**Product:** left bionic hand on a below-elbow socket, controlled by the wearer's muscle signals

**Who and why**
- Adults with small hands who have lost the left hand below the elbow.
- They want separate grips for keys, cups, bags and typing, and wear no glove.

**What it must do**
- Each finger moves by itself. The thumb bends, and swings across the palm.
- Carry 5 kg in a hooked hand.
- Hold 2 N m at the index knuckle and thumb root with the power off.
- Pinch with 15 N, thumb against index and middle finger.
- Close within 1 s; swing the thumb across within 2.5 s.
- Run 12 h and 600 grips on a charge, from 7.4 V.
- Let a helper open any grip when the battery is flat.

**Size and fit**
- At most 180 mm from wrist joint to fingertip, and 85 mm across the palm without the thumb.
- Whole arm: 660 g.
- Wrist joint: 46 mm outside, our small size. The other hand turns it 180°; it stays put up to 1.5 N m.
- Elbow to wrist: 220 mm. The limb ends 95 mm below the elbow and is 64 mm wide across the elbow's bony points. Each socket follows a scan.
- No harness. The elbow bends at least 95°.
- Two muscle sensors, 27 x 18 x 9.5 mm. Charging plug 5.5 x 2.1 mm; the arm is dead while charging.

**Abuse**
- An open finger takes 50 N pushed back at its tip. Knocked on its back or end, it gives way and recovers.
- Rain and splashes, no immersion.

**Business**
- 120 a year.
- Build cost €2,400, parts and shop time.
- We are a small prosthetics workshop with precision machining. No single tool may cost over €1,500, and two fitters do all assembly.

# The design

**1. Loads that size the hand**

- Hook: 5 kg is 50 N. A handle lies about 18 mm from the knuckles, so one finger alone would see 50 × 0.018 = 0.9 N m. The 2 N m hold is the harder case.
- Pushed-back finger: 50 N at the index tip acts 34 mm from the middle joint. This sizes the finger's linkage.
- Level forearm with the hook load: this bends the chassis and the wrist.

**2. Where six motors go**

Motors in the fingers would keep the palm free, but a 10 mm gearmotor is 35 mm long and the index's first segment only 33 mm. Motors in the forearm would need tendons through a wrist that turns 180°, in the space the battery needs. So four motors lie in the palm, along its back, at 17 mm pitch. The fifth lies inside the thumb and the sixth in the heel of the hand. One motor for all four fingers would be cheaper, but no finger could then move by itself.

**3. Holding without power**

Spur gears with a brake waste less, but add six brakes and their wiring. A single-start worm does both jobs. With module 0.5 on a 6 mm pitch diameter its lead angle is 4.8°, so it locks at any friction above 0.0833 × cos 25° = 0.0755. Two starts would need 0.15, which grease may not leave.

- Drive: 4 mN m × 25 (gearhead) × 25 (worm) × 0.8 × 0.35 = 0.7 N m peak at a digit. The price is a worm stage that passes on only about a third of its power.
- Hold: 2 N m on a 6.25 mm wheel radius is 320 N of thrust. A 3 x 8 x 3.5 mm ball bearing rated 590 N static takes it.
- Overload: there is no slip clutch. Two 1 mm spring pins in each digit's wheel shear at 2 × 450 N × 3.6 mm = 3.2 N m, and are the part to replace.
- Flat battery: each worm shaft ends in a screwdriver slot behind a small bung.

The cost aim decides that all six axes share one worm and wheel, and that five share one milled carrier. That makes 600 equal carriers a year instead of small lots.

**4. Fingers that curl and give**

A second motor per finger has no room. Two spring-steel links beside an aluminium core join the carrier to the outer segment, so both joints close together.

- A 50 N push on an open tip pulls each link with 50 × 34 / 3.1 / 2 = 270 N. The 2 x 0.8 mm bar bows 0.9 mm off its line, so it sees 170 MPa tension plus 455 MPa bending. Spring-hard 301 stands this; soft stainless would not.
- The links end on a bronze crank pin in slotted steel cheek plates. A grip pulls the pin onto the slot's near end. A knock on the finger's back or end slides it up to 4 mm against a return spring, and the finger folds.
- An open finger leans on a shoulder of its core, not on the worm's teeth.

**5. A thumb in one piece**

The thumb's motor reaches 47 mm from the pivot in a thumb 64 mm long, which leaves no room for a second joint. The thumb is therefore rigid and bends 97° at its root.

It swings 90° on a 4 mm spindle in two sintered bronze bushes about 39 mm apart. The swing only has to place the thumb: 100 g at 50 mm is 0.05 N m. Its 2 mN m motor gives 2 × 64 × 25 × 0.7 × 0.35 = 0.78 N m, used up to 0.75. Four dowels keep the two bushes in line on the chassis.

**6. Palm: metal frame, printed skin**

A load-bearing nylon palm would save a part, but gear centres and bearing lines need metal. A 3 mm plate of 7075 carries everything. Its neck is 34 mm wide, or 21 mm without the four holes there, so the level hook load gives 50 N × 94 mm / (21 × 3² / 6) mm³ = 149 MPa. Even doubled at the holes' edges, that is under 7075-T6's yield of about 500 MPa.

The covers are 2 mm PA12, parted along the side of the hand with an overlapping lip. A mould for one palm shell would break the tool limit, so all shells are powder printed.

**7. Wrist**

A quick-release wrist adds length and mass, so a plain friction joint is used. A 20 mm journal turns in an acetal bush, and a 260 N wave spring clamps it: 260 × (0.2 × 13 + 0.25 × 16) = 1.7 N m. A pin in an arc slot stops it at ±90°. A four-pole coaxial plug carries supply and signals through the turning joint.

**8. Forearm and socket**

One shell shaped to each limb would mean refitting everything for a new socket. Instead a standard outer shell takes a scanned inner socket on two seats 43 mm apart, held by four M4 screws.

The socket is 64 mm wide inside at the elbow, and its wings close to 51 mm above it, so the arm hangs without a harness. The front brims stop about 45 mm short of the elbow's axis to let it bend.

**9. Power, leads and water**

- Use: 13 mA × 12 h + 600 × 1.4 mAh = about 1,000 mAh. The pack has 1,300 mAh and sits under a forearm hatch.
- The charge socket's break contact cuts the supply to the hand.
- One varnished board under the back cover drives all motors. The thumb's lead lies in a slack bow round the swing hub, and a grommet keeps its pull off the plug.
- Fingers that move this freely cannot be sealed cheaply. Water may enter the palm and leave by two 2 mm holes; a greased boot covers the plugs. The hatch has a sponge gasket.

**10. Making**

- Shells, socket: PA12, powder printed. Moving shells keep gaps of 0.5 mm or more; screws that are undone go into metal or heat-set inserts.
- Carriers, cores, chassis, thumb carrier: milled 7075. Fork corners of 2.1 mm suit a 4 mm cutter.
- Swing housing, thumb flange, wrist ring and retainer: 6061, milled or turned. The wrist platform is turned, then milled.
- Links, cheek plates: laser cut from 0.8 mm 301 sheet, so they stay flat.
- Worms: turned 420 steel, hardened and polished. Wheels: phosphor bronze, turned, then hobbed with the hob fed straight in. Cut straight across, their teeth would touch the worm only at a point; this way they wrap it, and bear along about 2.6 mm of the 4 mm face.
- Guides, link pins and crank pins: turned bronze. Thumb pin: turned 303. Bushes: turned acetal.
- Fingertips, pads, sensor mounts, boot, grommet, cap: silicone from simple moulds; it stretches off its undercuts.
- Return springs: coiled stainless wire. Gasket: cut from sponge sheet. Board: FR4.
- Bought: gearmotors with encoders, thrust bearings, sintered bushes, spindle, wave spring, pins, screws, O-rings, bungs, connectors, sensors, battery, charger, switch.

**11. Assembly and service**

1. Build each worm on its motor shaft, shim it, and screw the motor into its housing.
2. Build the fingers; join each to its carrier with the knuckle pin and two link pins.
3. Fit the swing drive, upper bearing, thumb carrier and spindle to the chassis, then the wrist platform and board.
4. Screw on the finger modules from the palm side, then fit the palm shell.
5. Pass the thumb's lead through, fit its housing and the thumb, boot the plugs and close the back cover.
6. Add the wrist ring, spring and retainer.
7. Fill the forearm, plug in the leads through the hatch, and join it to the hand with four radial screws.

Wells in the palm reach the carrier screws, so a finger module comes out whole once the back cover is off.

**12. Check against the brief**

- Separate fingers, bending and swinging thumb: met, with six motors. Grips for keys, cups, bags and typing: to be tried by a wearer.
- 5 kg hook, 2 N m hold: to be tested. The sums hold for the drives and the chassis; the doubts are the worms' friction with old grease and the socket's hold on the elbow. Worms that creep need a smaller lead angle. The wrist bush under the level load has still to be worked out.
- 15 N pinch: to be tested. Two fingers should give 2 × 0.7 / 0.075 = 18.7 N on the locked thumb, whose own drive presses with only 13 N. One alone gives 9 N, weak for an adult hand.
- Closing at 100°/s: 0.85 s for a finger's 85° and 0.97 s for the thumb's 97°; swing: 90° at 45°/s is 2 s. To be tested. The thumb's spare 0.03 s must cover its run-up; if it can't, its gearhead needs a lower ratio.
- 7.4 V: met. 12 h and 600 grips: to be tested; the estimate takes 1,000 of 1,300 mAh.
- Opening with a flat battery: not shown for every grip. The fingers wind open, but the thumb's own slot is in reach only when the thumb is well bent. Its hole must move if a grip stays shut with the fingers open.
- Length 161 of 180 mm, palm 73 of 85 mm: met.
- 660 g: missed. Fingers and drives 205, thumb 100, chassis and covers 85, wrist 85 and forearm 265 g make about 740 g. Before release the arm must lose 80 g, starting with the forearm as the heaviest group, or the buyer must accept 740 g. The forearm's printed shell, hatch and socket weigh 155 g, and thinner walls alone would have to halve them. How much they and the 79 g of metal in the wrist can lose under the hook load has to be worked out.
- Wrist: 46 mm and 180° met; 1.7 N m to be tested.
- Elbow to wrist 220 mm, socket 95 mm deep below the elbow: met. Elbow bend: 105° with an upper arm assumed 60 mm deep. A thicker one bends less, so each scan must show 95°, or the brims be cut lower. Hold without harness: to be tested on the wearer.
- Sensors 27 x 18 x 9.5 mm, charging plug 5.5 x 2.1 mm, dead while charging: met.
- 50 N on an open tip, and recovery from knocks: to be tested; the acetal knuckle bushes are the doubt, and must become bronze if they flatten.
- Splash: to be tested; the boot leaves the palm's motors bare, and they may need sealed ends.
- 120 a year with two fitters, and the tool limit: not costed. Printing leaves simple silicone moulds, a small hob and a broach for the worms' flatted bores to buy.
- €2,400: not costed. Quotes, shop hours and the fitters' time per arm have to be added up before release. Shared drives, printed shells and the plain wrist serve it.

Other weak spots: a digit's full grip takes 0.7 N m, above its drive's rated 0.3, so it can only be brief. The model still lacks the 80 g saving.

design.py (build123d, millimetres) builds the pieces and their assembly, and ends with product, the parts list, where each made piece names the folder of its shop programs. Its other words: bodies: what moves as one, the first standing still; joins: how the copies of a body hold; joints: a tree, each at 0 in the pose drawn; stops: copies that meet at the end of a range; loops: pins that close a linkage; couples: gears, screws, belts and cables; springs: their two ends; cables: drawn only; order: each copy with the way it comes from, and how far; show: about six seconds of the product at work; stands: false if it is held, hung or bolted down; mounted: what a wall, door or bench holds; carries: the load of its use; yearly: how many are made in a year; spec: the ratings, loads, sizes and flows of such a product; drives: what moves each axis; tools: tool points with their payload. Part 1 of 4:

FILE: design.py
"""Left myoelectric hand with six worm drives, on a below-elbow socket.

Hand frame: X out of the back of the hand, Y toward the elbow, Z from the little finger to the index.
Digit frame: origin on the pivot, x toward the tip, y toward the back, z along the pin.
"""

import math
from bisect import bisect
from collections import namedtuple
from functools import cache
from itertools import accumulate

from build123d import *


ARM_HEIGHT = 38.1
LEAD_IN, FINE_EDGE = 0.3, 0.2
TAP_DRILL = {2: 1.6, 2.5: 2.05, 3: 2.5}
CLEAR = {2: 2.2, 2.5: 2.7, 3: 3.4, 4: 4.5}
SINK = 2.24  # ISO 10642 head across, in diameters
INSERT_WALL, INSERT_L = 0.5, 4  # heat-set inserts, and the length of the M2 one
ON_TOP = (Align.CENTER, Align.CENTER, Align.MIN)

# Worm stage, the same on all six axes
MODULE, TEETH, PRESSURE, BACKLASH = 0.5, 25, 25, 0.05
WORM_PITCH_D, WORM_L, WORM_EDGE = 6, 9, 0.5
WORM_D, WORM_ROOT_D = WORM_PITCH_D + 2 * MODULE, WORM_PITCH_D - 2.5 * MODULE
LEAD = math.pi * MODULE
GROOVE_FLOOR = LEAD / 2 - 2.5 * MODULE * math.tan(math.radians(PRESSURE))
CENTRES = (MODULE * TEETH + WORM_PITCH_D) / 2
WHEEL_D, WHEEL_W, WHEEL_BORE, WHEEL_ROOM = 13.7, 4, 4, 7.2
THROAT_R, HOB_R = WORM_PITCH_D / 2 - MODULE, WORM_D / 2 + MODULE / 4  # the hob is a worm with a little more tip, and is fed straight in
KEY_D, KEY_AT, KEY_DEPTH = 1, 3.6, 4.2

# Gearmotor and its seat
MOTOR_D, MOTOR_FACE, MOTOR_L, SWING_MOTOR_L = 10, -12, 35, 30
NOSE_D, NOSE_PITCH, NOSE_L = 8.5, 0.5, 2
HEAD_FLATS, HEAD_FLATS_AT = 9, (-12.5, -9.5)  # for a spanner on the gearhead, just outside its seat
SHAFT_D, SHAFT_FLAT, PILOT_D, SHAFT_PLAY = 3, 1.15, 2, 0.04
SHAFT_RELIEF = 0.6  # both shoulders of the shaft stand this far off the worm's ends, so the gearhead takes no thrust
THRUST_D, THRUST_L, THRUST_WASHER = 8, 3.5, 1  # thrust ball bearing F3-8M, behind each worm, where a grip pushes it
SHIM_D, SHIM_T = 6, 0.5  # DIN 988, picked from 0.15 to 0.85 for each drive, to leave the worm 0.05 to 0.1 of float
CHAMBER_D, CHAMBER_END, THRUST_SEAT_END, END_FLOAT = 7.5, 5.5, -4, 0.1
SWING_MORE = SHIM_T + THRUST_L  # the swing is loaded both ways, and has a second bearing ahead of its worm
GUIDE_SEAT_D, GUIDE_FLANGE_D = 4, 6.5
PRESS, DOWEL_PRESS, SLIP, PRINTED_SMALL = 0.03, 0.01, 0.03, 0.02
RELEASE_SLOT, RELEASE_D = (0.5, 0.6), 2.6  # with no power, a screwdriver in the shaft's end winds any of the six axes open

# Knuckle carrier
CARRIER_NOSE, CARRIER_TAIL, CARRIER_FOOT, CARRIER_TOP = 7.5, -19.5, -2.5, 15.5
CARRIER_W, CARRIER_ROUND, CARRIER_BEVEL, CHEEK_DROP = 12.5, 6, 1.5, -4.4
FORK_W, FORK_CORNER = 8.6, 2.1
FORK_STEPS = [(-7.4, 12, 4.2), (-5.7, 12, 5.9), (-5.7, CHAMBER_END, WHEEL_ROOM)]  # from x, to x, floor
FOOT_SCREWS, THREAD_DEPTH, HOLE_DEPTH = (-10.2, -17), 3.8, 4.7
KNUCKLE_PIN, KNUCKLE_PIN_L = 3, 12
THUMB_PIN_THREAD, THUMB_PIN_PITCH, THUMB_PIN_TOP, THUMB_PIN_SLOT, THUMB_INSERT_D = 5, 0.8, 10.6, (1, 1), 6
MIDDLE_PIN, MIDDLE_PIN_L, KNURL_D, KNURL_L = 2.5, 13, 2.7, 1.4

# Finger cores, bushes and links
CORE_W, CORE_H, BOSS_R, CORE_SLOT, CORE_SCREW = 6.4, 6, 5.3, 4.1, 14
NOTCH_AT, NOTCH_R = (-4, -4.1), 2.3  # room for the crank pin of a closed finger
SHOULDER, SHOULDER_FOOT = (5, 8), (10.2, 3)  # in the carrier's frame: an open finger leans on the fork's floor, not on the teeth
Bush = namedtuple("Bush", "bore d length flange_d flange")
BUSH_PLAY = 0.1  # as turned; pressing an acetal bush in closes its bore by about 0.06
KNUCKLE_BUSH = Bush(KNUCKLE_PIN + BUSH_PLAY, WHEEL_BORE + 0.05, 3, 5, 1)
MIDDLE_SEAT = 3.5
MIDDLE_BUSH = Bush(MIDDLE_PIN + BUSH_PLAY, MIDDLE_SEAT + 0.05, 3, 4.5, 1)
LINK_T, LINK_W, LINK_EYE_R, LINK_HOLE, LINK_BOW, LINK_Z = 0.8, 2, 2, MIDDLE_PIN + 0.05, 0.9, 3.75
ANCHOR, CRANK = (4.8, 42), (5, -30)  # radius and angle of the link's pins, on the carrier and on the outer segment
LINK_PIN_HEAD_D, LINK_PIN_HEAD, LINK_PIN_L, LINK_PIN_GAP = 4.4, 0.7, 2.9, 0.25
LINK_PIN_SEAT, LINK_PIN_THREAD, PIN_EDGE = 3.5, 1.6, 0.1
CHEEK_Z, CHEEK_R, CHEEK_TAIL, CHEEK_PLAY = 4.7, 2.5, (13.5, -0.5), 0.1  # steel plates inside the outer shell, which carry its pins
CRANK_PIN_L, CRANK_WAIST = 2 * CHEEK_Z + LINK_T, (2.2, 4)
GIVE, GIVE_ANGLE, GIVE_SLOT = 4, 45, MIDDLE_PIN + 0.2  # the crank pin's slot in the plates: a finger that is pushed on its back or end folds 50 deg
RETURN_D, RETURN_WIRE, RETURN_COILS, RETURN_L, RETURN_FREE = 3.5, 0.35, 6, 8.5, 11

# Fingers
FINGER_PITCH, INDEX_Z, KNUCKLE_X = 17, 22, 6
OPEN_ANGLE, MIDDLE_ANGLE, KNUCKLE_RANGE = 8, 20, 85
Finger = namedtuple("Finger", "name y length width splay closed")
FINGERS = [Finger("index", -87, 33, 14, 0, 0), Finger("middle", -90, 36, 14, 0, 0),
    Finger("ring", -87, 33, 14, 1, 2), Finger("little", -80, 28, 13, 2, 6)]
KNUCKLE_Z = [INDEX_Z - k * FINGER_PITCH for k in range(len(FINGERS))]
Outer = namedtuple("Outer", "straight bend_r bend last width height tip_d tip_h barrel fullness")
OUTER = Outer(13, 15, 48, 5, 15.4, 15, 13.6, 5.6, 14.2, 2.7)
SMALL_OUTER = Outer(10, 13, 46, 4.5, 13.8, 14, 11.8, 5.4, 13.5, 3.2)
BARREL_GAP, VISOR_R, ROOT_R, ROOT_FACE, SLOT_W = 8, 5, 8.1, 10.7, 9
SHELL_GAP = 0.5  # between printed shells that move past each other
PEG_NECK, PEG_HEAD, PEG_L, PEG_NECK_L = 5.6, 6.6, 3.2, 1.2

# Palm rows: y, palm side, little side, index side, back, widest line, fullness of the palm side,
# corner radius at the little and at the index side, crown, depth of the scallops, stagger of the knuckles.
PALM = [
    (2, -23, -23, 23, 23, 0, 2, 23, 23, 0, 0, 0),
    (-3, -24.5, -24.5, 24.2, 23.2, 0, 2, 24, 24, 0, 0, 0),
    (-12, -29.5, -30.5, 28.5, 23.3, 0, 2.3, 22, 23, 0.6, 0, 0),
    (-23, -32.5, -35.5, 32.5, 23.3, 1, 2.2, 15, 18, 1.8, 0, 0),
    (-34, -30.5, -37.5, 34.5, 23.2, 2, 2.2, 10, 14, 2.6, 0.4, 0),
    (-46, -20.5, -38, 35, 23.2, 3, 2.4, 9, 12.5, 2.8, 1, 0),
    (-58, -12, -38, 35, 23.2, 3, 2.8, 8.5, 12, 2.3, 1.5, 0.1),
    (-72, -8.5, -37.6, 34.3, 23.2, 4, 3.2, 8.8, 11.5, 1, 2, 0.5),
    (-86, -6, -37.5, 33.5, 23.3, 5, 3.6, 9, 11, 0, 2.4, 1),
    (-95, -4.5, -37.5, 33, 23.4, 6, 3.6, 9, 10.5, 0, 2.5, 1),
    (-99.3, -2, -36.4, 31.7, 22, 6, 3.6, 8, 9.5, 0, 2.3, 1),
    (-101, 1, -34, 28.5, 19, 7, 3.6, 6, 7, 0, 1.5, 1),
    (-101.5, 3.5, -26, 22, 14, 7, 3, 4, 4, 0, 0, 1),
    (-101.5, 5.5, 3.5, 6.5, 8.5, 7, 2, 1.5, 1.5, 0, 0, 1),
]
CROWN_Z, CROWN_HALF = 4, 26
PALM_WALL, ROOM_END, WEB_SETBACK = 2, -77, 1.3
LIP_H, LIP_WALL, LIP_FROM, LIP_TO = 1.5, 0.9, -70, -8
FINGER_SLOT_BACK, FINGER_SLOT_TOP, FINGER_RECESS_TOP = -6.8, 6.4, 13
ACCESS_D, ACCESS_WALL = 4.8, 1.2  # wells in the palm through which the knuckle carriers are unscrewed
BUNG, SMALL_BUNG, BUNG_SUNK, BUNG_FLUSH = (5, 3), (2.8, 2), 1.2, 0.3  # a soft bung shuts each well, gain hole and release hole
RELEASE_MOUTH = 10
DRAIN_D, PALM_DRAINS = 2, [(262, -40), (180, -6.5)]  # angle and y: lowest with the hand level, and with it raised
PALM_PAD, PAD_PROUD = [(-49, -5, 5), (-49, -24, 9), (-24, -27, 8), (-12, -18, 5), (-12, -5.5, 4)], 0.5
PALM_STUDS, STUD_BOSS_D = [(-43, -10), (-40, -19), (-20, -11)], 6.4
STUD_NECK, STUD_HEAD, STUD_NECK_L, STUD_L = 2.6, 3.6, 1.6, 3.2
COVER_POSTS, POST_D, POST_SEAT = [(-64.3, 13.5), (-56, -19.8)], 5.6, -4.5
RIM_SCREWS, RIM_SCREW_Y, RIM_SCREW_R = (40, 140, 220, 320), -1.8, 22.9

# Thumb base
SWING_X, SWING_Y, SWING_Z, SWING_TILT, SWING_RANGE = -15, -39, 15, 6, (-8, 82)
THENAR_R, THENAR_GAP, THENAR_FROM, THENAR_TO = 18, 0.6, -9, 13.5
CAP_R, CAP_H, CAP_WALL, HEEL_R, HEEL_H = 10, 8.8, 1.6, 14.5, 3.4
THUMB_PIVOT, THUMB_OPEN, THUMB_RANGE = 23, 12, 97
CUP_R, CUP_AT, CUP_GAP, CUP_FLOOR, CUP_CORNER, EAR_R = 14.8, 21, 23.6, -11.4, 5, 8
HUB_HALF, HUB_SHOULDER, HUB_SHOULDER_END, HUB_SCREW_Y = 5.3, 8, 12.6, 10.2
SWING_WHEEL_Y, SWING_FLOAT, SPINDLE_D, SPINDLE_L, SET_SCREW_Y = 20.5, 0.15, 4, 45, 3
SPINDLE_PLAY = 0.02  # ground to f7, it slides through the wheel's H7 bore
LEAD_WAY, PLUG_WAY, LEAD_WINDOW = (8.3, 7.2), (2.2, 10.6, 5.2, 9.4), (128, 222)  # the thumb's lead goes through with its plug on
SWING_BUSH = Bush(SPINDLE_D + SLIP, 6, 5, 8, 1)
SWING_CHEEK = WHEEL_W / 2 + SWING_BUSH.flange + SWING_FLOAT
SWING_BACK, SWING_SCREWS, SWING_SCREW_Z, SWING_DOWELS = 9.5, (-6, -17), 7, [(-0.5, 5.4), (-11.5, 7)]
FLANGE_T, FLANGE_R, FLANGE_FOOT, FLANGE_SCREW, FLANGE_DOWEL = 5, 5, 16, 5.5, 2
DOWEL_D, DOWEL_L, DOWEL_DEPTH, DOWEL_PILOT = 2, 6, 3.2, (1.85, 3.9)
FLANGE_Y = THENAR_FROM - SWING_BUSH.flange - SWING_FLOAT

# Thumb rows: along, gripping side, back, half width, fullness
THUMB = [
    (-10, -1, 12.5, 5.5, 2.6), (-8.9, -4.5, 15.7, 8.6, 2.8), (-5.5, -8.8, 17.4, 10.8, 2.8), (-1, -10.8, 17.6, 11.3, 2.8),
    (4, -10.3, 17.6, 11, 2.8), (9, -8.9, 17.6, 10.3, 2.8), (20, -7.8, 17.5, 10.2, 2.7), (32, -4, 17.2, 10, 2.4),
    (44, -1.8, 16.8, 9.8, 2.3), (52, -1.3, 16, 9.3, 2.2),
]
THUMB_TIP, THUMB_PAD_T = 12, 1.5
THUMB_STUDS = [(12.5, -3.5), (12.5, 3.5), (25, 0), (33, -4), (33, 4), (44, -4), (44, 4), (54.5, -3), (54.5, 3), (59, 0)]
MESH_DROP = 1.4  # the worm drops into mesh as the thumb is fitted
THUMB_PAD_START = [(11, -15), (10.6, -8), (9, 1), (8.6, 9)]
THUMB_PAD_EDGE = [THUMB_PAD_START[-1], (20, 7.5), (30, 2), (40, 1.6), (49, 3.4), (56, 8.5), (67, 10.5)]
THUMB_COVER = [(-14, 5.8), (-4, 5.8), (4, 11.5), (59, 11.5), (59, 22), (-14, 22)]
THUMB_SEAT, THUMB_SCREWS = -5.5, [(0, 17.5), (56, 14)]

# Chassis and board
PLATE_T, PLATE_TOP = 3, KNUCKLE_X + CARRIER_FOOT
PLATE_X, PLATE_SIDES, PLATE_WAIST, PLATE_END = PLATE_TOP - PLATE_T, (-34.5, 28.5), -24.5, -4
WRIST_POST_TOP, WRIST_POST_L, WRIST_POST_Z, WRIST_SCREW = 10.5, 8, (9.3, 17), (6, 13)
WINDOW_R, WINDOW_SLOT = 10.2, (11, 10)
BOARD_X, BOARD_T, BOARD_BOSS_D, RIB_Y = PLATE_TOP + 2, 1.2, 5.5, (-71.5, -68)
BOARD_SCREWS = [(-57.8, 13.5), (-57.8, -3.5), (-18.5, 16), (-18.5, -16)]  # clear of the motors, so that the board slides out sideways
BOARD = [(-60.7, 26.5, 2), (-60.7, -16, 1), (-52, -16, 1.5), (-52, -24.5, 1), (-19, -24.5, 2), (-12.7, -18, 2), (-12.7, 18, 2), (-21, 26.5, 2)]
BOARD_SLOT, BOARD_SLOT_SIZE = (-37, 2.5), (4.4, 9)
LEAD_D = 1.6  # a motor's lead: two cores of AWG 28 (0.6) and four of AWG 32 (0.4), laid up to 1.4, in a PTFE wrap
WIRE_D, WRIST_WIRE_D, WRIST_PITCH = 1.3, 1.1, 1.5  # AWG 22 in the forearm, AWG 24 at the wrist plug's pitch
GROMMET_GRIP, GROMMET_LIP, GROMMET_BARB, GROMMET_END = 0.15, 0.8, 0.5, 0.8
SOCKET_Y, SOCKET_Z = -26.7, {"index": 17, "middle": 10, "thumb": 3, "ring": -4, "little": -11, "swing": -18}
MOTOR_PLUG, WRIST_PLUG, WRIST_PLUG_Y = (8, 2.9, 6.3), (11, 7, 2), -16.5  # JST SH and Molex Pico-Lock, mated
BOOT_WALL, BOOT_ROOF, BOOT_GRIP, BOOT_RELIEF = 1.6, 1, 0.2, 0.7

# Wrist
WRIST_D, RIM_D, PLATFORM_FRONT, COLLAR_Y, WRIST_Y, WRIST_RANGE = 46, 42, -5, 2, 4, 90
JOURNAL_D, JOURNAL_PLAY, JOURNAL_END = 20, 0.06, 18.5
SEAL_CORD, SEAL_GLAND = 1.8, 2.4  # on the coaxial pin, between the bushing and the retainer
RING_BORE, RING_D = 23, 40
WRIST_BUSH = Bush(JOURNAL_D + BUSH_PLAY, RING_BORE + 0.08, 10.5, 32, 1)
RING_FRONT, RING_STEP, RING_BACK, RING_SCREWS, RING_SCREW_Y = 4.4, 8, 16, (45, 135, 225, 315), 13
STOP_D, STOP_R, STOP_L, STOP_FLOOR, STOP_SLOT = 3, 18.6, 10, 7.2, 3.3
RETAINER_D, RETAINER_T, RETAINER_HOLE, RETAINER_SCREWS_R, SPRING_GAP = 37, 3, 6, 7, 1.5
SPRING_BORE, SPRING_D, SPRING_T, SPRING_FREE, SPRING_WAVES = 28, 36, 0.6, 2.1, 4
CHANNEL = (PLATE_X - 0.05, WRIST_POST_TOP + 0.05)
RIM_THREAD, RING_THREAD, RETAINER_THREAD = (5, 5.9), (5.8, 6.7), (5.7, 6.6)  # thread and hole
COAX_D, COAX_KNURL_D, COAX_L, COAX_PIN_D = 8, 8.08, 10, 5
COAX_COLLAR, LEAD_BORE, LEAD_POCKET = (10, 1.5), 10.5, (6, 7)  # the bushing goes in from the hand's side, with its lead and plug behind it
LEAD_PLUG, LEAD_PLUG_DEPTH, LEAD_PLUG_X = (2.2, 4.6, 6), 3, {"inner": -2.5, "supply": 0, "outer": 2.5}
COAX_FLANGE_D, COAX_SCREWS_R, BULKHEAD_Y, BULKHEAD_T = 20, 7.5, 28.5, 5

# Forearm rows: y, half size across X, half size across Z
FOREARM = [(RING_STEP, 23, 23), (18, 23.4, 23.4), (40, 25.5, 25.5), (80, 29, 29), (120, 33, 33), (160, 36, 36), (190, 36.8, 36.8), (220, 37, 37)]
DRIFT_FROM, DRIFT_X, DRIFT_Z, FOREARM_WALL = 20, 0.05, 0.1, 2
ELBOW_Y = 224  # the elbow's axis, 220 from the wrist
# Both brims dip in front to 45 short of the elbow's axis: an upper arm 60 deep bends past 105 deg before it touches them
SHELL_BRIM = [(175.5, 62), (177, 50), (182, 41), (196, 33), (210, 24), (216, 10), (215, -6), (213, -28)]
BRIM = [(177, 60), (178.5, 47), (184, 40), (198, 34), (220, 33), (243, 40), (256, 32), (258, 20), (251, 8), (242, -3), (237, -25)]
# The socket is widest over the elbow's epicondyles, 64 inside, and its wings close in to 51 above them: the arm hangs from there
ELBOW = [(-13, 31.5, 33), (-4.5, 34.2, 34.2), (4.5, 34, 34), (14.5, 30.5, 32), (24.5, 27.5, 31), (32.5, 28.5, 31), (39.5, 31, 32)]
LINER = [(138, 19, 21), (155, 23, 27), (170, 26.5, 30.5), (195, 28.5, 31.5), *((ELBOW_Y + y, rx, rz) for y, rx, rz in ELBOW)]
LINER_TIP, LINER_WALL = 11, 2
# The socket sits in the shell on two seats 43 apart, a spigot at its end and a collar with an O-ring; 100 N on the fingers is 5 MPa on them
SPIGOT_R, SPIGOT_Y, SPIGOT_L, COLLAR_R, LINER_COLLAR_Y, COLLAR_W, SEAT_PLAY = 21, 132, 10.5, 33.5, 175, 7, 0.15
END_WALL_T, LEAD_NOTCH = 4, (56, 12)
LINER_SEAL, LINER_GROOVE_W = (63, 2.5), 3.2
LINER_SCREW, LINER_INSERT_L, LINER_SCREW_Y, LINER_SEAT_R, LINER_SCREW_SEAT, LINER_BOSS_D = 4, 5, 166, 32.8, 3.1, 11
LINER_SCREWS = (45, 135, 225, 315)  # their heads are bedded in silicone sealant
ELECTRODE, ELECTRODE_Y, ELECTRODE_X, ELECTRODE_TILT = (27, 18, 9.5), 153, 19, 10
MOUNT_WALL, MOUNT_GRIP, MOUNT_FROM, MOUNT_BEAD, BEAD_H, WINDOW_TOP = 1.5, 0.15, 1.5, (3, 4.5), 0.8, 6
MOUNT_ROOF, MOUNT_LEDGE, BRIM_ROUND = 1.5, 3, 0.8
BATTERY, TAPE, BAY_Y, BAY_X, BAY_TILT = (12, 70, 35), (1.5, 50, 20), 78, -17.5, 5
PACK_PLUG, PACK_PLUG_AT = (2, 6, 11), (9.5, 10)
BAY_OPENING, HATCH, HATCH_SCREW_Y, HATCH_SEAT, TAPE_SEAT = (72, 36), (88, 40, 5), 40, -1.5, -1
HATCH_HOLE = 2.4  # ISO 273 medium, for two screws far apart in printed pieces
GASKET_T, GASKET_GAP, HATCH_STOP_D, GASKET_HOLE = 1.5, 1, 4.5, 4.7  # two stops under the hatch leave the sponge squeezed by a third
NAIL_PULL, NAIL_PULL_W = [(-13, -4), (-7.5, 13), (-7.5, 17), (-9, 17), (-9, 15), (-16, 15), (-16, -4)], 16
CHARGER, CHARGER_PARTS, CHARGER_R, CHARGER_SCREW_Y = (18, 34, 1.6), (16, 20, 3.5), 19, 14
PANEL_Y, PANEL_R, PANEL_T, JACK_PANEL_T, ROCKER_HOLE, JACK_D = 122, (28.5, 30.5), 2, 3, (19.2, 12.9), 8
JACK_PITCH, JACK_BUSH, JACK_BODY, JACK_NUT = 0.75, 6.4, (11, 10), (11, 2)
JACK_WELL, CAP_GRIP, CAP_ROOF, CAP_STRAP, CAP_STUD_Y = 13, 0.15, (3.6, 4.6), (24, 5, 2.5), 12


# ---------------------------------------------------------------- sections, skins and holes


def polar(radius, angle):
    return Vector(radius, 0).rotate(Axis.Z, angle)


def corner(radius, angle, start=(0, 0)):
    return tuple(Vector(start) + polar(radius, angle))[:2]


def heading(vector):
    return math.degrees(math.atan2(vector.Y, vector.X))


def outline(corners):
    """A polygon of (x, y) or (x, y, corner radius)."""
    with BuildSketch() as shape:
        with BuildLine():
            Polyline([c[:2] for c in corners], close=True)
        make_face()
        for x, y, radius in (c for c in corners if len(c) > 2):
            fillet(shape.vertices().sort_by_distance((x, y, 0))[0], radius)
    return shape.sketch


def slab(sketch, z0, z1, plane=Plane.XY):
    """A sketch drawn out between two levels of a plane."""
    with BuildPart() as part:
        with BuildSketch(plane.offset(z0)):
            add(sketch)
        extrude(amount=z1 - z0, dir=plane.z_dir)
    return part.part


def block(x, y, z):
    """A box between pairs of limits."""
    return Solid.make_box(x[1] - x[0], y[1] - y[0], z[1] - z[0], Plane((x[0], y[0], z[0])))


def turned(profile):
    """A profile of (radius, z) revolved about z."""
    with BuildPart() as part:
        with BuildSketch(Plane.XZ):
            add(outline(profile))
        revolve(axis=Axis.Z)
    return part.part


def facing(at, out):
    """The place of a screw or hole at a point, with z pointing out of the work."""
    return Plane(origin=at, z_dir=out).location


def radial(angle, radius, y):
    """A place that looks away from the arm's axis, at an angle from X toward Z."""
    return Pos(0, y, 0) * Rot(0, 90 - angle, 0) * Pos(0, 0, radius)


def tapped(size, thread=THREAD_DEPTH, depth=HOLE_DEPTH):
    """A blind tapped hole with its drill's point."""
    core = TAP_DRILL[size] / 2
    return turned([(0, 0), (size / 2, 0), (size / 2, -thread), (core, -thread), (core, -depth), (0, -depth - 0.6 * core)])


def sunk(size, depth, above=0):
    """A clearance hole for a countersunk screw whose head ends at z = 0."""
    head, hole = SINK * size / 2, CLEAR[size] / 2
    return turned([(0, above), *([(head, above)] if above else []), (head, 0), (hole, hole - head), (hole, -depth), (0, -depth)])


def counterbored(size, depth, head_d, above, hole_d=None):
    """A clearance hole for a cap screw whose head bears at z = 0."""
    hole = (hole_d or CLEAR[size]) / 2
    return turned([(0, above), (head_d / 2, above), (head_d / 2, 0), (hole, 0), (hole, -depth), (0, -depth)])


def led_in(d, depth, far=False, edge=LEAD_IN):
    """A bore with a lead-in chamfer at its mouth, or at both ends."""
    end = [(d / 2, edge - depth), (d / 2 + edge, -depth)] if far else [(d / 2, -depth)]
    return turned([(0, 0), (d / 2 + edge, 0), (d / 2, -edge), *end, (0, -depth)])


def dowel_hole():
    """Blind and reamed H7; the m6 dowel stops on the step that the reamer leaves."""
    r, (pilot, depth) = DOWEL_D / 2, DOWEL_PILOT
    return turned([(0, 0), (r + FINE_EDGE, 0), (r, -FINE_EDGE), (r, -DOWEL_DEPTH), (pilot / 2, -DOWEL_DEPTH), (pilot / 2, -depth), (0, -depth - 0.18 * pilot)])


def insert_hole(size=2, length=INSERT_L):
    seat, tip = size / 2 + INSERT_WALL, size / 2 + 0.1
    return turned([(0, 0), (seat, 0), (seat, -length), (tip, -length), (tip, -length - 1), (0, -length - 1)])


def eased(rows, count):
    """Rows at even steps, on curves that pass through the given ones and never overshoot them."""
    steps = [math.hypot(b[0] - a[0], 0.7 * max(abs(v - u) for u, v in zip(a[1:4], b[1:4]))) for a, b in zip(rows, rows[1:])]
    rates = [[(v - u) / step for u, v in zip(a, b)] for a, b, step in zip(rows, rows[1:], steps)]
    slopes = [rates[0], *([2 * p * q / (p + q) if p * q > 0 else 0 for p, q in zip(a, b)] for a, b in zip(rates, rates[1:])), rates[-1]]
    marks, out = [0, *accumulate(steps)], []
    for i in range(count):
        run = marks[-1] * i / (count - 1)
        k = min(bisect(marks, run), len(steps)) - 1
        t, h = (run - marks[k]) / steps[k], steps[k]
        weights = ((1 + 2 * t) * (1 - t) ** 2, t * (1 - t) ** 2 * h, t * t * (3 - 2 * t), t * t * (t - 1) * h)
        out.append([sum(w * v for w, v in zip(weights, column)) for column in zip(rows[k], slopes[k], rows[k + 1], slopes[k + 1])])
    return out


def walled(rows, wall, signs):
    """Rows moved inward by a wall; signs say which way each size moves."""
    out = []
    for k, row in enumerate(rows):
        a, b = rows[max(k - 1, 0)], rows[min(k + 1, len(rows) - 1)]
        moved = [row[i] + sign * wall * math.hypot(1, (b[i] - a[i]) / (b[0] - a[0]) * (i < 5)) for i, sign in enumerate(signs, 1)]
        out.append((row[0], *moved, *row[len(signs) + 1:]))
    return out


def dome(depth):
    """Steps that close a rounded end: how far along."""
    return [(depth * math.cos(math.radians(a)), math.sin(math.radians(a))) for a in (70, 52, 36, 20, 6)]


def superellipse(angle, fullness):
    """A point of a unit section: fullness 2 is a circle, 6 nearly a square."""
    c, s = math.cos(math.radians(angle)), math.sin(math.radians(angle))
    reach = (abs(c) ** fullness + abs(s) ** fullness) ** (-1 / fullness)
    return reach * c, reach * s


def spaced(loop, count):
    """Evenly spaced points along a closed run of points."""
    run, points = [0, *accumulate(map(math.dist, loop, loop[1:]))], []
    for k in range(count):
        i = bisect(run, s := run[-1] * k / count) - 1
        t = (s - run[i]) / (run[i + 1] - run[i])
        points.append(tuple(p + (q - p) * t for p, q in zip(loop[i], loop[i + 1])))
    return points


def oval(a0, a1, half, fullness, count):
    """A section from a0 to a1 and half to each side."""
    unit = [superellipse(angle, fullness) for angle in range(180, 541, 2)]
    return spaced([((a0 + a1) / 2 + c * (a1 - a0) / 2, s * half) for c, s in unit], count)


def rounded_prism(size, radius, more, z0, z1):
    """A rectangle with round corners, larger by so much all round."""
    with BuildPart() as part:
        with BuildSketch(Plane.XY.offset(z0)):
            RectangleRounded(size[0] + 2 * more, size[1] + 2 * more, radius + more)
        extrude(amount=z1 - z0)
    return part.part


def skin(rings):
    """One smooth solid through closed rings of points."""
    return Solid.make_loft([Wire([Edge.make_spline([Vector(p) for p in ring], periodic=True, parameters=list(range(len(ring) + 1)))])
        for ring in rings])


def smooth(t):
    t = min(max(t, 0), 1)
    return t * t * (3 - 2 * t)


def valley(z):
    """0 over each knuckle, 1 midway between two."""
    return math.sin(math.pi * (z - INDEX_Z) / FINGER_PITCH) ** 2 if KNUCKLE_Z[-1] < z < INDEX_Z else 0


def setback(z):
    """How far the cover's edge lies behind that of the middle knuckle."""
    y = [f.y for f in FINGERS]
    steps = [(y[0] - y[1], z - KNUCKLE_Z[1]), (y[2] - y[1], KNUCKLE_Z[1] - z), (y[3] - y[2], KNUCKLE_Z[2] - z)]
    return sum(rise * smooth((across - 5) / (FINGER_PITCH - 5)) for rise, across in steps) + WEB_SETBACK * smooth(2 * valley(z) - 0.3)


def palm_section(y, x0, z0, z1, x1, mid, fullness, little_r, index_r, crown, scallop, stagger):
    """A rounded palm side, and a crowned back with a scallop between each two knuckles."""
    palm = [(mid + c * (mid - x0), (z0 + z1) / 2 + s * (z1 - z0) / 2) for c, s in (superellipse(a, fullness) for a in range(90, 271, 3))]
    corners = []
    for radius, side, sign, angles in ((little_r, z0, -1, range(270, 361, 5)), (index_r, z1, 1, range(0, 91, 5))):
        rx, rz = min(radius, x1 - mid), min(radius, (z1 - z0) / 2)
        corners += [(x1 - rx + rx * c, side - sign * rz + rz * s) for c, s in (superellipse(a, 2) for a in angles)]
    ring = []
    for x, z in spaced(palm[22:] + corners + palm[:23], 52):
        relief = crown * smooth(1 - abs(z - CROWN_Z) / CROWN_HALF) - scallop * valley(z)
        ring.append((x + relief * smooth((x - mid) / (x1 - mid)), y + stagger * setback(z), z))
    return ring


@cache
def palm_body(wall=0, end=ROOM_END):
    """The outside of the palm, or the surface one wall inside it as far as end."""
    if not wall:
        return skin([palm_section(*row) for row in eased(PALM, 42)])
    rows = walled([row for row in eased(PALM, 34) if row[0] > end - 2], wall, (1, 1, -1, -1, 0, 0, -1, -1))
    return skin([palm_section(*row[:-1], 0) for row in rows])


@cache
def thumb_skin(wall=0):
    """The outside of the thumb, or the surface under its pad."""
    rows = walled([r for r in THUMB if r[0] > 0], wall, (1, -1, -0.7)) if wall else THUMB
    u, w0, w1, half, n = rows[-1]
    mid = (w0 + w1) / 2
    rows = rows + [(u + along, mid + (w0 - mid) * size, mid + (w1 - mid) * size, half * size, n) for along, size in dome(THUMB_TIP - wall)]
    return skin([[(u, -w, z) for w, z in oval(-w1, -w0, half, n, 16)] for u, w0, w1, half, n in eased(rows, 32)])


def arm_centre(y):
    past = max(y - DRIFT_FROM, 0)
    return Vector(DRIFT_X * past, y, DRIFT_Z * past)


def arm_skin(rows, count=24):
    rows = [(y, rx, rz, arm_centre(y).X, arm_centre(y).Z) for y, rx, rz in rows]
    return skin([[(x + a, y, z + b) for a, b in oval(-rx, rx, rz, 2, 12)] for y, rx, rz, x, z in eased(rows, count)])


@cache
def forearm_body(wall=0):
    return arm_skin(walled(FOREARM, wall, (-1, -1)))


@cache
def liner_body(wall=0):
    rows = walled(LINER, wall, (-1, -1))
    y, rx, rz = rows[0]
    return arm_skin([(y - along, rx * size, rz * size) for along, size in dome(LINER_TIP - wall)[::-1]] + rows, 62)


# ---------------------------------------------------------------- where the links stand

HAND = Pos(0, 0, ARM_HEIGHT)
ALONG_ARM = Rot(-90, 0, 0)  # z of a turned piece onto Y
DECK = Plane.YZ  # sketches of (Y, Z), drawn out along X
ON_WORM = Plane((0, CENTRES, 0), x_dir=(0, -1, 0), z_dir=(1, 0, 0)).location
KNUCKLES = [Pos(KNUCKLE_X, f.y, z) * Rot(f.splay, 0, 0) * Rot(0, 0, -90) for f, z in zip(FINGERS, KNUCKLE_Z)]
BASE = Pos(SWING_X, SWING_Y, SWING_Z) * Rot(-SWING_TILT, 0, 0) * Rot(0, 180, 0)
SWING = BASE * Plane((0, SWING_WHEEL_Y, 0), x_dir=(0, 0, -1), z_dir=(0, 1, 0)).location
FLANGE = SWING * Pos(0, 0, FLANGE_Y - SWING_WHEEL_Y)
THUMB_ROOT = BASE * Pos(THUMB_PIVOT, 0, 0) * Rot(0, 0, -THUMB_OPEN)
REVERSED = Rot(0, 180, 0)


def on_arm(y):
    return Pos(arm_centre(y)) * Rot(math.degrees(math.atan(DRIFT_Z)), 0, 0) * Rot(0, 0, -math.degrees(math.atan(DRIFT_X)))


BAY = on_arm(BAY_Y) * Pos(BAY_X, 0, 0) * Rot(0, 0, BAY_TILT)
ELECTRODES = [on_arm(ELECTRODE_Y) * radial(a, ELECTRODE_X, 0) * Rot(ELECTRODE_TILT, 0, 90) for a in (0, 180)]
SWITCH_PANEL, JACK_PANEL = (on_arm(PANEL_Y) * radial(a, r, 0) for a, r in zip((270, 90), PANEL_R))
CHARGER_SEAT = on_arm(BAY_Y) * radial(0, CHARGER_R, 0) * REVERSED
LINER_SEATS = [on_arm(LINER_SCREW_Y) * radial(a, LINER_SEAT_R, 0) for a in LINER_SCREWS]
SPIGOT, LINER_COLLAR = (on_arm(y) * ALONG_ARM for y in (SPIGOT_Y, LINER_COLLAR_Y))
ON_GIVE = facing(polar(*CRANK) + polar(CRANK_WAIST[0] / 2, GIVE_ANGLE), polar(1, GIVE_ANGLE))  # the return spring's foot, on the crank pin


def link_length(length):
    crank = polar(length, OPEN_ANGLE) + polar(CRANK[0], OPEN_ANGLE - MIDDLE_ANGLE + CRANK[1])
    return (crank - polar(*ANCHOR)).length


def finger_places(finger, knuckle):
    """The four-bar closed: places of the first segment, the outer segment and the links."""
    angle, anchor = OPEN_ANGLE - finger.closed, polar(*ANCHOR)
    joint = polar(finger.length, angle)
    span = anchor - joint
    spread = math.acos((span.length**2 + CRANK[0] ** 2 - link_length(finger.length) ** 2) / (2 * span.length * CRANK[0]))
    crank = heading(span) + math.degrees(spread)
    link = heading(joint + polar(CRANK[0], crank) - anchor)
    return knuckle * Rot(0, 0, angle), knuckle * Pos(joint) * Rot(0, 0, crank - CRANK[1]), knuckle * Pos(anchor) * Rot(0, 0, link)


def spine(size, along):
    """A place on the middle line of an outer shell: straight, a fixed bend, straight again."""
    arc = size.bend_r * math.radians(size.bend)
    turn = size.bend * min(max(along - size.straight, 0), arc) / arc
    start, rest = min(along, size.straight), max(along - size.straight - arc, 0)
    return Pos(start, -size.bend_r, 0) * Rot(0, 0, -turn) * Pos(rest, size.bend_r, 0)


def spine_length(size):
    return size.straight + size.bend_r * math.radians(size.bend) + size.last


def tip_seat(size):
    return spine(size, spine_length(size)) * Rot(0, 90, 0)


FIRSTS, OUTERS, LINKS = zip(*map(finger_places, FINGERS, KNUCKLES))
# The six worm stages: the frame of each housing, and the angle of the wheel in it
STAGES = [*((k, OPEN_ANGLE - f.closed) for f, k in zip(FINGERS, KNUCKLES)), (THUMB_ROOT * REVERSED, -THUMB_OPEN), (SWING, -90)]
WHEELS = [frame * Rot(0, 0, angle) for frame, angle in STAGES]
WORMS = [frame * ON_WORM * Rot(0, 0, TEETH * (angle - 90)) for frame, angle in STAGES]


# ---------------------------------------------------------------- finger shells and tips


def cheek_corners():
    """Middle pin, crank pin, tail pin, and the far end of the crank pin's slot."""
    return [(0, 0), corner(*CRANK), CHEEK_TAIL, corner(GIVE, GIVE_ANGLE, corner(*CRANK))]


def cheek_way():
    """What a cheek plate sweeps as the shell slides on along the spring's axis."""
    pivot, _, tail, slot_end = cheek_corners()
    return offset(outline([pivot, corner(-15, GIVE_ANGLE, pivot), corner(-15, GIVE_ANGLE, tail), tail, slot_end]), CHEEK_R + 2 * CHEEK_PLAY)


def crank_slot(width):
    """The pin rests against its near end."""
    with BuildSketch() as slot:
        with Locations(corner(GIVE / 2, GIVE_ANGLE, corner(*CRANK))):
            SlotOverall(GIVE + MIDDLE_PIN + width - GIVE_SLOT, width, rotation=GIVE_ANGLE)
    return slot.sketch


def make_outer_shell(size=OUTER):
    end, high, wide = spine_length(size), size.height / 2, size.width / 2
    barrel = [(-along, high * f, size.barrel / 2 * f**0.38, size.fullness) for along, f in dome(high)[::-1]]
    rows = barrel + [(0, high, size.barrel / 2, size.fullness), (0.55 * end, high, wide, 2.5),
        (0.8 * end, high - 0.3, wide - 0.2, 2.25), (end, size.tip_d / 2, size.tip_d / 2, 2)]
    rings = [[(spine(size, s) * Pos(0, y, z)).position for y, z in oval(-h, h, w, n, 16)] for s, h, w, n in eased(rows, 28)]
    crank = polar(*CRANK)
    with BuildPart() as shell:
        add(skin(rings))
        with Locations(tip_seat(size)):
            add(turned([(0, -1), (PEG_NECK / 2, -1), *peg_profile()]))
        # Fork round the core, the visor and the links
        with BuildSketch():
            Circle(VISOR_R + SHELL_GAP)
            with Locations(crank):
                Circle(LINK_EYE_R + SHELL_GAP)
            hood = corner(VISOR_R + SHELL_GAP, 90 + MIDDLE_ANGLE)
            add(outline([(0, 0), hood, corner(3, 180 + MIDDLE_ANGLE, hood), corner(12, 140),
                (-12, -12), (crank.X + 4.2, -12), (crank.X + 2.5, crank.Y)]))
            add(crank_slot(MIDDLE_PIN + SHELL_GAP))
        extrude(amount=SLOT_W / 2, both=True, mode=Mode.SUBTRACT)
        # Slits for the cheek plates, room for the links of a folded finger, and the return spring's bore
        slit, reach = LINK_T / 2 + CHEEK_PLAY, cheek_corners()[3][0] + LINK_EYE_R + SHELL_GAP
        for side in (1, -1):
            add(slab(cheek_way(), side * CHEEK_Z - slit, side * CHEEK_Z + slit), mode=Mode.SUBTRACT)
            add(slab(cheek_way(), *sorted((side * (LINK_Z - 0.75), side * CHEEK_Z))) & block((0, reach), (-12, 12), (-6, 6)), mode=Mode.SUBTRACT)
        with Locations(ON_GIVE):
            Cylinder(RETURN_D / 2 + 0.2, RETURN_L, align=ON_TOP, mode=Mode.SUBTRACT)
        with Locations((0, 0), CHEEK_TAIL):
            Cylinder((MIDDLE_PIN - PRINTED_SMALL) / 2, 2 * size.width, mode=Mode.SUBTRACT)
    return shell.part


def make_small_outer_shell():
    return make_outer_shell(SMALL_OUTER)


def peg_profile():
    """A bead with a lead-in, over which the tip is stretched."""
    neck, head = PEG_NECK / 2, PEG_HEAD / 2
    return [(neck, PEG_NECK_L - 0.3), (head, PEG_NECK_L + 0.2), (head, PEG_NECK_L + 0.8), (neck - 0.6, PEG_L), (0, PEG_L)]


def tip_dome(size):
    radius = size.tip_d / 2
    with BuildPart() as part:
        with BuildSketch(Plane.XZ):
            with BuildLine():
                Spline([(radius * c, size.tip_h * s) for c, s in (superellipse(a, 2) for a in range(0, 91, 15))], tangents=((0, 1), (-1, 0)))
                Polyline((0, size.tip_h), (0, 0), (radius, 0))
            make_face()
        revolve(axis=Axis.Z)
    return part.part


def make_fingertip(size=OUTER):
    with BuildPart() as tip:
        add(tip_dome(size))
        add(turned([(0, 0), (PEG_NECK / 2, 0), *peg_profile()]), mode=Mode.SUBTRACT)
    return tip.part


def make_small_fingertip():
    return make_fingertip(SMALL_OUTER)


def make_first_shell(finger=FINGERS[0]):
    length, half = finger.length, finger.width / 2
    rows = [(3, -6.8, 9.8, half - 0.2), (length / 2, -7.1, 8.8, half), (length - 3, -7, 7.2, half - 0.2)]
    with BuildPart() as shell:
        add(skin([[(x, y, z) for y, z in oval(y0, y1, w, 2.9, 16)] for x, y0, y1, w in eased(rows, 8)]))
        # Room for the knuckle and for the outer shell, open and closed
        with BuildSketch():
            Circle(ROOT_R)
            with Locations(Rot(0, 0, -OPEN_ANGLE)):
                add(outline([(0, -12), (5.5, -12), (5.5, -3), (ROOT_FACE, 5), (ROOT_FACE, 16), (0, 16)]))
            with Locations(Pos(length, 0)):
                Circle(BARREL_GAP)
                Rectangle(9, 24)
            with Locations(Pos(length, 0) * Rot(0, 0, -MIDDLE_ANGLE - KNUCKLE_RANGE)):
                Rectangle(20, 2 * BARREL_GAP, align=(Align.MIN, Align.CENTER))
        extrude(amount=half + 1, both=True, mode=Mode.SUBTRACT)
        # Visor that covers the middle joint as it closes
        with BuildSketch(Plane((length, 0, 0))):
            Circle(VISOR_R)
            Rectangle(BARREL_GAP + 1, VISOR_R, align=(Align.MAX, Align.MIN))
            Circle(CORE_H / 2 + 0.3, mode=Mode.SUBTRACT)
            with Locations((0, 1.5)):
                Rectangle(30, 10, align=(Align.CENTER, Align.MAX), mode=Mode.SUBTRACT)
        extrude(amount=SLOT_W / 2 - SHELL_GAP, both=True)
        # The screw draws the core onto the floor of its channel; the links' slanted channels leave it a side wall at each end
        add(block((0, length), (-CORE_H / 2, CORE_H / 2 + 0.3), (-CORE_W / 2 - 0.1, CORE_W / 2 + 0.1)), mode=Mode.SUBTRACT)
        channel = outline([(0, 0), (length / 2, -3.8), (length - 8, -6.1), (length, -7),
            (length, 1), (length - 8, 1.4), (length / 2, 2.8), (8, 5.6), (0, 5.6)])
        for side in (1, -1):
            add(slab(channel, *sorted((side * (LINK_Z - 0.75), side * (LINK_Z + 0.75)))), mode=Mode.SUBTRACT)
        with Locations(core_screw()):
            add(sunk(2, 4, 2), mode=Mode.SUBTRACT)
    return shell.part


def core_screw():
    return facing((CORE_SCREW, -CORE_H, 0), (0, -1, 0))


def make_long_first_shell():
    return make_first_shell(FINGERS[1])


def make_short_first_shell():
    return make_first_shell(FINGERS[3])


# ---------------------------------------------------------------- thumb shells


def thumb_pad_zone():
    """The pad wraps the thumb at its root and at its tip, and leaves both edges bare between."""
    with BuildPart() as zone:
        with BuildSketch():
            with BuildLine():
                Spline(THUMB_PAD_START)
                Spline(THUMB_PAD_EDGE)
                Polyline(THUMB_PAD_EDGE[-1], (THUMB_PAD_EDGE[-1][0], THUMB_PAD_START[0][1]), THUMB_PAD_START[0])
            make_face()
        extrude(amount=15, both=True)
    return zone.part


def stud():
    """A barbed stud under a pad, which is pushed into its undercut socket."""
    neck, head = STUD_NECK / 2, STUD_HEAD / 2
    return turned([(0, -STUD_L), (neck, -STUD_L), (neck, STUD_NECK_L - 0.3), (head, STUD_NECK_L),
        (head, STUD_NECK_L + 0.4), (neck - 0.4, STUD_L), (0, STUD_L)])


def stud_place(body, start, along):
    """Where a line first meets a body."""
    return facing(body.find_intersection_points(Axis(start, along))[0][0], along)


def thumb_studs():
    return [stud_place(thumb_skin(THUMB_PAD_T), (u, -20, z), (0, 1, 0)) for u, z in THUMB_STUDS]


def make_thumb_pad():
    with BuildPart() as pad:
        add(thumb_pad_zone())
        add(thumb_skin(THUMB_PAD_T), mode=Mode.SUBTRACT)
        with Locations(thumb_studs()):
            add(stud())
        add(thumb_skin(), mode=Mode.INTERSECT)
    return pad.part


@cache
def thumb_room():
    """Room for the carrier, the motor and its lead."""
    half, lead_z, end, split = CARRIER_W / 2 + 0.2, LEAD_WAY[1], MOTOR_L - MOTOR_FACE + 6.2, THUMB_COVER[2][1]
    lead_top = lead_z + LEAD_D / 2 + 0.2
    with BuildPart() as room:
        add(slab(carrier_section(half, CARRIER_TOP, CARRIER_FOOT), -CARRIER_NOSE - 0.3, 0.3 - CARRIER_TAIL, Plane.YZ))
        add(slab(outline([(-CARRIER_NOSE - 1.3, 12.9), (-CARRIER_NOSE - 1.3, 18), (3.8 - CARRIER_NOSE, 18)]), -9, 9), mode=Mode.SUBTRACT)
        add(slab(outline([(-CARRIER_NOSE - 0.3, CENTRES), (-CARRIER_NOSE - 0.3, 0), (-3.7, CHEEK_DROP - 0.3), (3.2, CHEEK_DROP - 0.3),
            (7, CARRIER_FOOT), (0.3 - CARRIER_TAIL, CARRIER_FOOT), (0.3 - CARRIER_TAIL, split), (4, split)]), -half, half))
        Cylinder(WHEEL_ROOM, CORE_W + 2 * SHELL_GAP)
        with Locations((0, -MESH_DROP)):
            Cylinder(WHEEL_ROOM, WHEEL_W + 0.8)
        with BuildSketch(Plane.YZ.offset(-CARRIER_TAIL)):
            with Locations((CENTRES, 0)):
                Circle(MOTOR_D / 2 + 0.4)
                Rectangle(split - CENTRES, MOTOR_D + 0.8, align=(Align.MIN, Align.CENTER))
        extrude(amount=end + CARRIER_TAIL)
        # The lead runs back beside the motor and the carrier, and leaves through a slot as wide as the thumb's range
        add(slab(outline([(-2, -2), (4, -1), (20, 4.5), (end, 6), (end, split), (20, split), (4, 6), (-2, 3)]), 3, lead_z - 0.1))
        add(slab(outline([(-2, -2), (4, -1), (20, 4.5), (36, 5.5), (36, 8.5), (20, 8), (4, 4), (-2, 3)]), 3, lead_top))
        start = 180 + THUMB_OPEN - 48
        add(slab(outline([(2, 0), corner(16, start), (-16, -3), corner(16, start + THUMB_RANGE + 18)]), lead_z - LEAD_D / 2 - 0.2, lead_top))
    return room.part


def thumb_seats():
    return [facing((u, w, 0), (0, 1, 0)) for u, w in THUMB_SCREWS]

def make_thumb_body():
    closed, half = 180 + THUMB_OPEN + THUMB_RANGE, CORE_W / 2 + SHELL_GAP
    flank = corner(CORE_H / 2 + SHELL_GAP, closed + 90)
    with BuildPart() as body:
        add(thumb_skin())
        add(thumb_pad_zone() - thumb_skin(THUMB_PAD_T), mode=Mode.SUBTRACT)
        with Locations(thumb_studs()):
            add(stud(), mode=Mode.SUBTRACT)
        add(slab(outline(THUMB_COVER), -15, 15), mode=Mode.SUBTRACT)
        add(thumb_room(), mode=Mode.SUBTRACT)
        # Open slot in which the carrier's arm sweeps, wider where its bushes go in
        add(slab(outline([(0, 7), (-14, 7), (-14, -14), corner(14, closed, flank), flank]), -half, half), mode=Mode.SUBTRACT)
        add(block((-14, 0), (-4.6, 7), (-SLOT_W / 2, SLOT_W / 2)), mode=Mode.SUBTRACT)
        with Locations(thumb_foot_screw()):
            add(sunk(2, 4, 5), mode=Mode.SUBTRACT)
        with Locations(thumb_insert()):
            add(insert_hole(), mode=Mode.SUBTRACT)
        # The pin screws into an insert in the upper cheek and takes the grip's moment off the screw; the lead's side is closed
        with Locations(thumb_pin_place()):
            Cylinder(THUMB_INSERT_D / 2, CUP_R, align=ON_TOP, mode=Mode.SUBTRACT)
    return body.part


def thumb_pin_place(z=CARRIER_W / 2):
    return facing((0, 0, -z), (0, 0, -1))


def thumb_foot_screw():
    return facing((-FOOT_SCREWS[1], THUMB_SEAT, 0), (0, -1, 0))


def thumb_insert():
    return facing((THUMB_SCREWS[1][0], THUMB_COVER[3][1], 0), (0, 1, 0))


def release_hole():
    """The screwdriver's way to the slot in a worm's shaft."""
    return ON_WORM * Solid.make_cylinder(RELEASE_D / 2, 25)


def make_thumb_cover():
    with BuildPart() as cover:
        add(thumb_skin())
        add(slab(outline(THUMB_COVER), -15, 15), mode=Mode.INTERSECT)
        add(thumb_room(), mode=Mode.SUBTRACT)
        with Locations(thumb_seats()):
            add(sunk(2, 4, 2), mode=Mode.SUBTRACT)
        # The release looks toward the wrist when the thumb grips
        add(REVERSED * release_hole(), mode=Mode.SUBTRACT)
    return cover.part


def thenar_sweep(gap):
    """What the thumb's base fills as it swings, with a gap all round."""
    near, far = THENAR_FROM - gap, THENAR_TO + gap
    return ALONG_ARM * turned([(0, near), (THENAR_R - 1.5 - gap, near), (THENAR_R + 1, near - 4), (45, near - 4), (45, far), (0, far)])


def make_thumb_housing():
    flare, waist = polar(THENAR_R, 66), Vector(CUP_AT - 1, math.sqrt(CUP_R**2 - 1))
    half = CORE_W / 2 + 0.15
    with BuildPart() as housing:
        with BuildSketch():
            with BuildLine():
                ThreePointArc((-THENAR_R, 0), (0, THENAR_R), flare)
                Spline(flare, waist, tangents=(polar(1, -24), polar(1, 4)))
                ThreePointArc(waist, Vector(CUP_AT, 0) + polar(CUP_R, 45), (CUP_AT + CUP_R, 0))
                Line((CUP_AT + CUP_R, 0), (-THENAR_R, 0))
            make_face()
        revolve(axis=Axis.X)
        add(thenar_sweep(0), mode=Mode.INTERSECT)
        # Fork for the thumb's root, with rounded ears
        fork = outline([(CUP_FLOOR, -CUP_GAP / 2, CUP_CORNER), (20, -CUP_GAP / 2), (20, CUP_GAP / 2), (CUP_FLOOR, CUP_GAP / 2, CUP_CORNER)])
        with Locations(Pos(THUMB_PIVOT, 0, 0) * Rot(0, 0, -THUMB_OPEN)):
            add(slab(fork, -25, 25, Plane.XZ), mode=Mode.SUBTRACT)
        with BuildSketch(Plane((CUP_AT, 0, 0))):
            Rectangle(20, 40, align=(Align.MIN, Align.CENTER))
            Circle(EAR_R, mode=Mode.SUBTRACT)
        extrude(amount=CUP_R + 1, both=True, mode=Mode.SUBTRACT)
        # Hollow, slots for the carrier and its wheel, and a window for the lead
        add(Solid.make_sphere(THENAR_R - 2) & block((-THENAR_R, HUB_SHOULDER - 1), (THENAR_FROM + 1.8, THENAR_TO - 1.8), (-THENAR_R, THENAR_R)),
            mode=Mode.SUBTRACT)
        add(block((-20, HUB_SHOULDER), (-20, 20), (-half, half)), mode=Mode.SUBTRACT)
        add(block((-20, 16), (-BOSS_R - 0.4, BOSS_R + 0.4), (-4.6, 4.6)), mode=Mode.SUBTRACT)
        add(block((-20, 16), (-WHEEL_ROOM, WHEEL_ROOM), (-2.4, 2.4)), mode=Mode.SUBTRACT)
        add(slab(outline([(0, 0), *(corner(30, angle) for angle in LEAD_WINDOW)]), -5, 5, Plane.XZ), mode=Mode.SUBTRACT)
        y0, y1, z0, z1 = PLUG_WAY
        add(slab(outline([(y0, z0, 1), (y1, z0, 1), (y1, z1, 1), (y0, z1, 1)]), 2, 16, Plane.YZ), mode=Mode.SUBTRACT)
        with Locations(housing_screw()):
            add(counterbored(2, 4, 4.2, 8), mode=Mode.SUBTRACT)
        # The pin is screwed in and out through the upper ear
        with Locations(Pos(THUMB_PIVOT, 0, 0) * thumb_pin_place()):
            Cylinder(THUMB_PIN_THREAD / 2 + 0.3, CUP_R, align=ON_TOP, mode=Mode.SUBTRACT)
    return housing.part


def housing_screw():
    return facing((HUB_SHOULDER + 2.8, HUB_SCREW_Y, 0), (1, 0, 0))


# ---------------------------------------------------------------- palm covers


def finger_opening(finger):
    """Room for one carrier and for its finger from open to closed, and a hole for the release."""
    half, guard = CARRIER_W / 2 + 0.3, CARRIER_W / 2 + LINK_PIN_HEAD + LINK_PIN_GAP
    slot = max(finger.width / 2 + SHELL_GAP, guard)
    with BuildPart() as opening:
        add(slab(carrier_section(half, CARRIER_TOP + 0.3, -0.3 - KNUCKLE_X), CARRIER_TAIL - 0.4, CARRIER_NOSE + 0.3, Plane.YZ))
        add(slab(outline([(CARRIER_NOSE + 1.3, CARRIER_TOP - 2.4), (CARRIER_NOSE + 1.3, 18), (CARRIER_NOSE - 3.6, 18)]), -9, 9), mode=Mode.SUBTRACT)
        add(block((FINGER_SLOT_BACK, 25), (-25, FINGER_SLOT_TOP), (-slot, slot)))
        # A pad stands close behind each link pin's head, so that even a loose pin stays in its link
        if slot > guard:
            with Locations([facing((*corner(*ANCHOR), side * guard), (0, 0, side)) for side in (1, -1)]):
                Cylinder(LINK_PIN_HEAD_D / 2 + 0.4, 1, align=ON_TOP, mode=Mode.SUBTRACT)
        add(slab(outline([(0, -slot), (FINGER_RECESS_TOP, -slot, 5), (FINGER_RECESS_TOP, slot, 5), (0, slot)]), ROOT_FACE - SHELL_GAP, 25, Plane.YZ))
        add(release_hole())
    return opening.part


def palm_pad_zone():
    return slab(outline(PALM_PAD), -40, -8, DECK)


def palm_pad_face():
    return palm_body(-PAD_PROUD, PALM_PAD[0][0] - 7)


def palm_studs():
    return [stud_place(palm_body(LIP_WALL), (-50, y, z), (1, 0, 0)) for y, z in PALM_STUDS]


def bearing_cap(wall):
    """The dome over the thumb's upper bearing."""
    with BuildPart() as cap:
        with BuildSketch(Plane((0, THENAR_FROM - THENAR_GAP, 0))):
            Ellipse(CAP_R - wall, CAP_H - wall)
            Rectangle(CAP_R, CAP_R, align=(Align.MIN, Align.MAX), mode=Mode.INTERSECT)
            Rectangle(CAP_R - wall, 1 + wall, align=Align.MIN)
        revolve(axis=Axis.Y)
    return BASE * cap.part


def rim_screws():
    return [radial(a, RIM_SCREW_R, RIM_SCREW_Y) for a in RIM_SCREWS]


@cache
def palm_hull():
    """Both covers before they are parted."""
    with BuildPart() as room:
        add(palm_body(PALM_WALL))
        add(bearing_cap(CAP_WALL))
        # What stays inside: a collar on the platform's rim, two posts and the wells' walls
        add(block((-40, 40), (PLATFORM_FRONT, 10), (-40, 40)), mode=Mode.SUBTRACT)
        with BuildSketch(DECK):
            with Locations(COVER_POSTS):
                Circle(POST_D / 2)
        extrude(amount=30, both=True, mode=Mode.SUBTRACT)
        with Locations(deck_places(FOOT_HOLES, 0, -1)):
            Cylinder(ACCESS_D / 2 + ACCESS_WALL, 30, align=ON_TOP, mode=Mode.SUBTRACT)
    with BuildPart() as hull:
        add(palm_body())
        add(room.part, mode=Mode.SUBTRACT)
        with Locations(ALONG_ARM):
            Cylinder(RIM_D / 2 + 0.1, 1 - 2 * PLATFORM_FRONT, mode=Mode.SUBTRACT)
        add([knuckle * finger_opening(finger) for finger, knuckle in zip(FINGERS, KNUCKLES)], mode=Mode.SUBTRACT)
        with Locations(rim_screws()):
            add(sunk(2, 3, 5), mode=Mode.SUBTRACT)
    return hull.part


def thumb_opening():
    """The thumb's base goes in from the palm side, and swings round to the side of the hand."""
    reach = THENAR_R + THENAR_GAP
    with BuildPart() as opening:
        with BuildSketch(Plane.XZ):
            add(outline([(0, 0), (0, reach), (44, reach), (44, -35), (-15.6, -35), (-15.6, -9)]))
        extrude(amount=20, both=True)
        add(block((-50, 50), (-30, 30), (0, 30)) - Solid.make_cylinder(reach - 0.05, 90, Plane.YZ.offset(-45)), mode=Mode.SUBTRACT)
        Sphere(reach, rotation=(-90, 0, 0))
        add(thenar_sweep(THENAR_GAP), mode=Mode.INTERSECT)
    return opening.part


def make_back_cover():
    with BuildPart() as cover:
        add(palm_hull())
        add(block((0, 40), (-110, 10), (-50, 50)), mode=Mode.INTERSECT)
        add(block((-1, LIP_H + 0.2), (LIP_FROM - 0.3, LIP_TO + 0.3), (-50, 50)) & palm_body(LIP_WALL), mode=Mode.SUBTRACT)
        add(slab(offset(plate_outline(), 0.4), -1, PLATE_TOP, DECK), mode=Mode.SUBTRACT)
        with Locations(BASE):
            add(thumb_opening(), mode=Mode.SUBTRACT)
        with Locations(post_inserts()):
            add(insert_hole(), mode=Mode.SUBTRACT)
    return cover.part


def post_inserts():
    return [facing((PLATE_TOP, y, z), (-1, 0, 0)) for y, z in COVER_POSTS]


def post_screws():
    return [facing((POST_SEAT, y, z), (-1, 0, 0)) for y, z in COVER_POSTS]
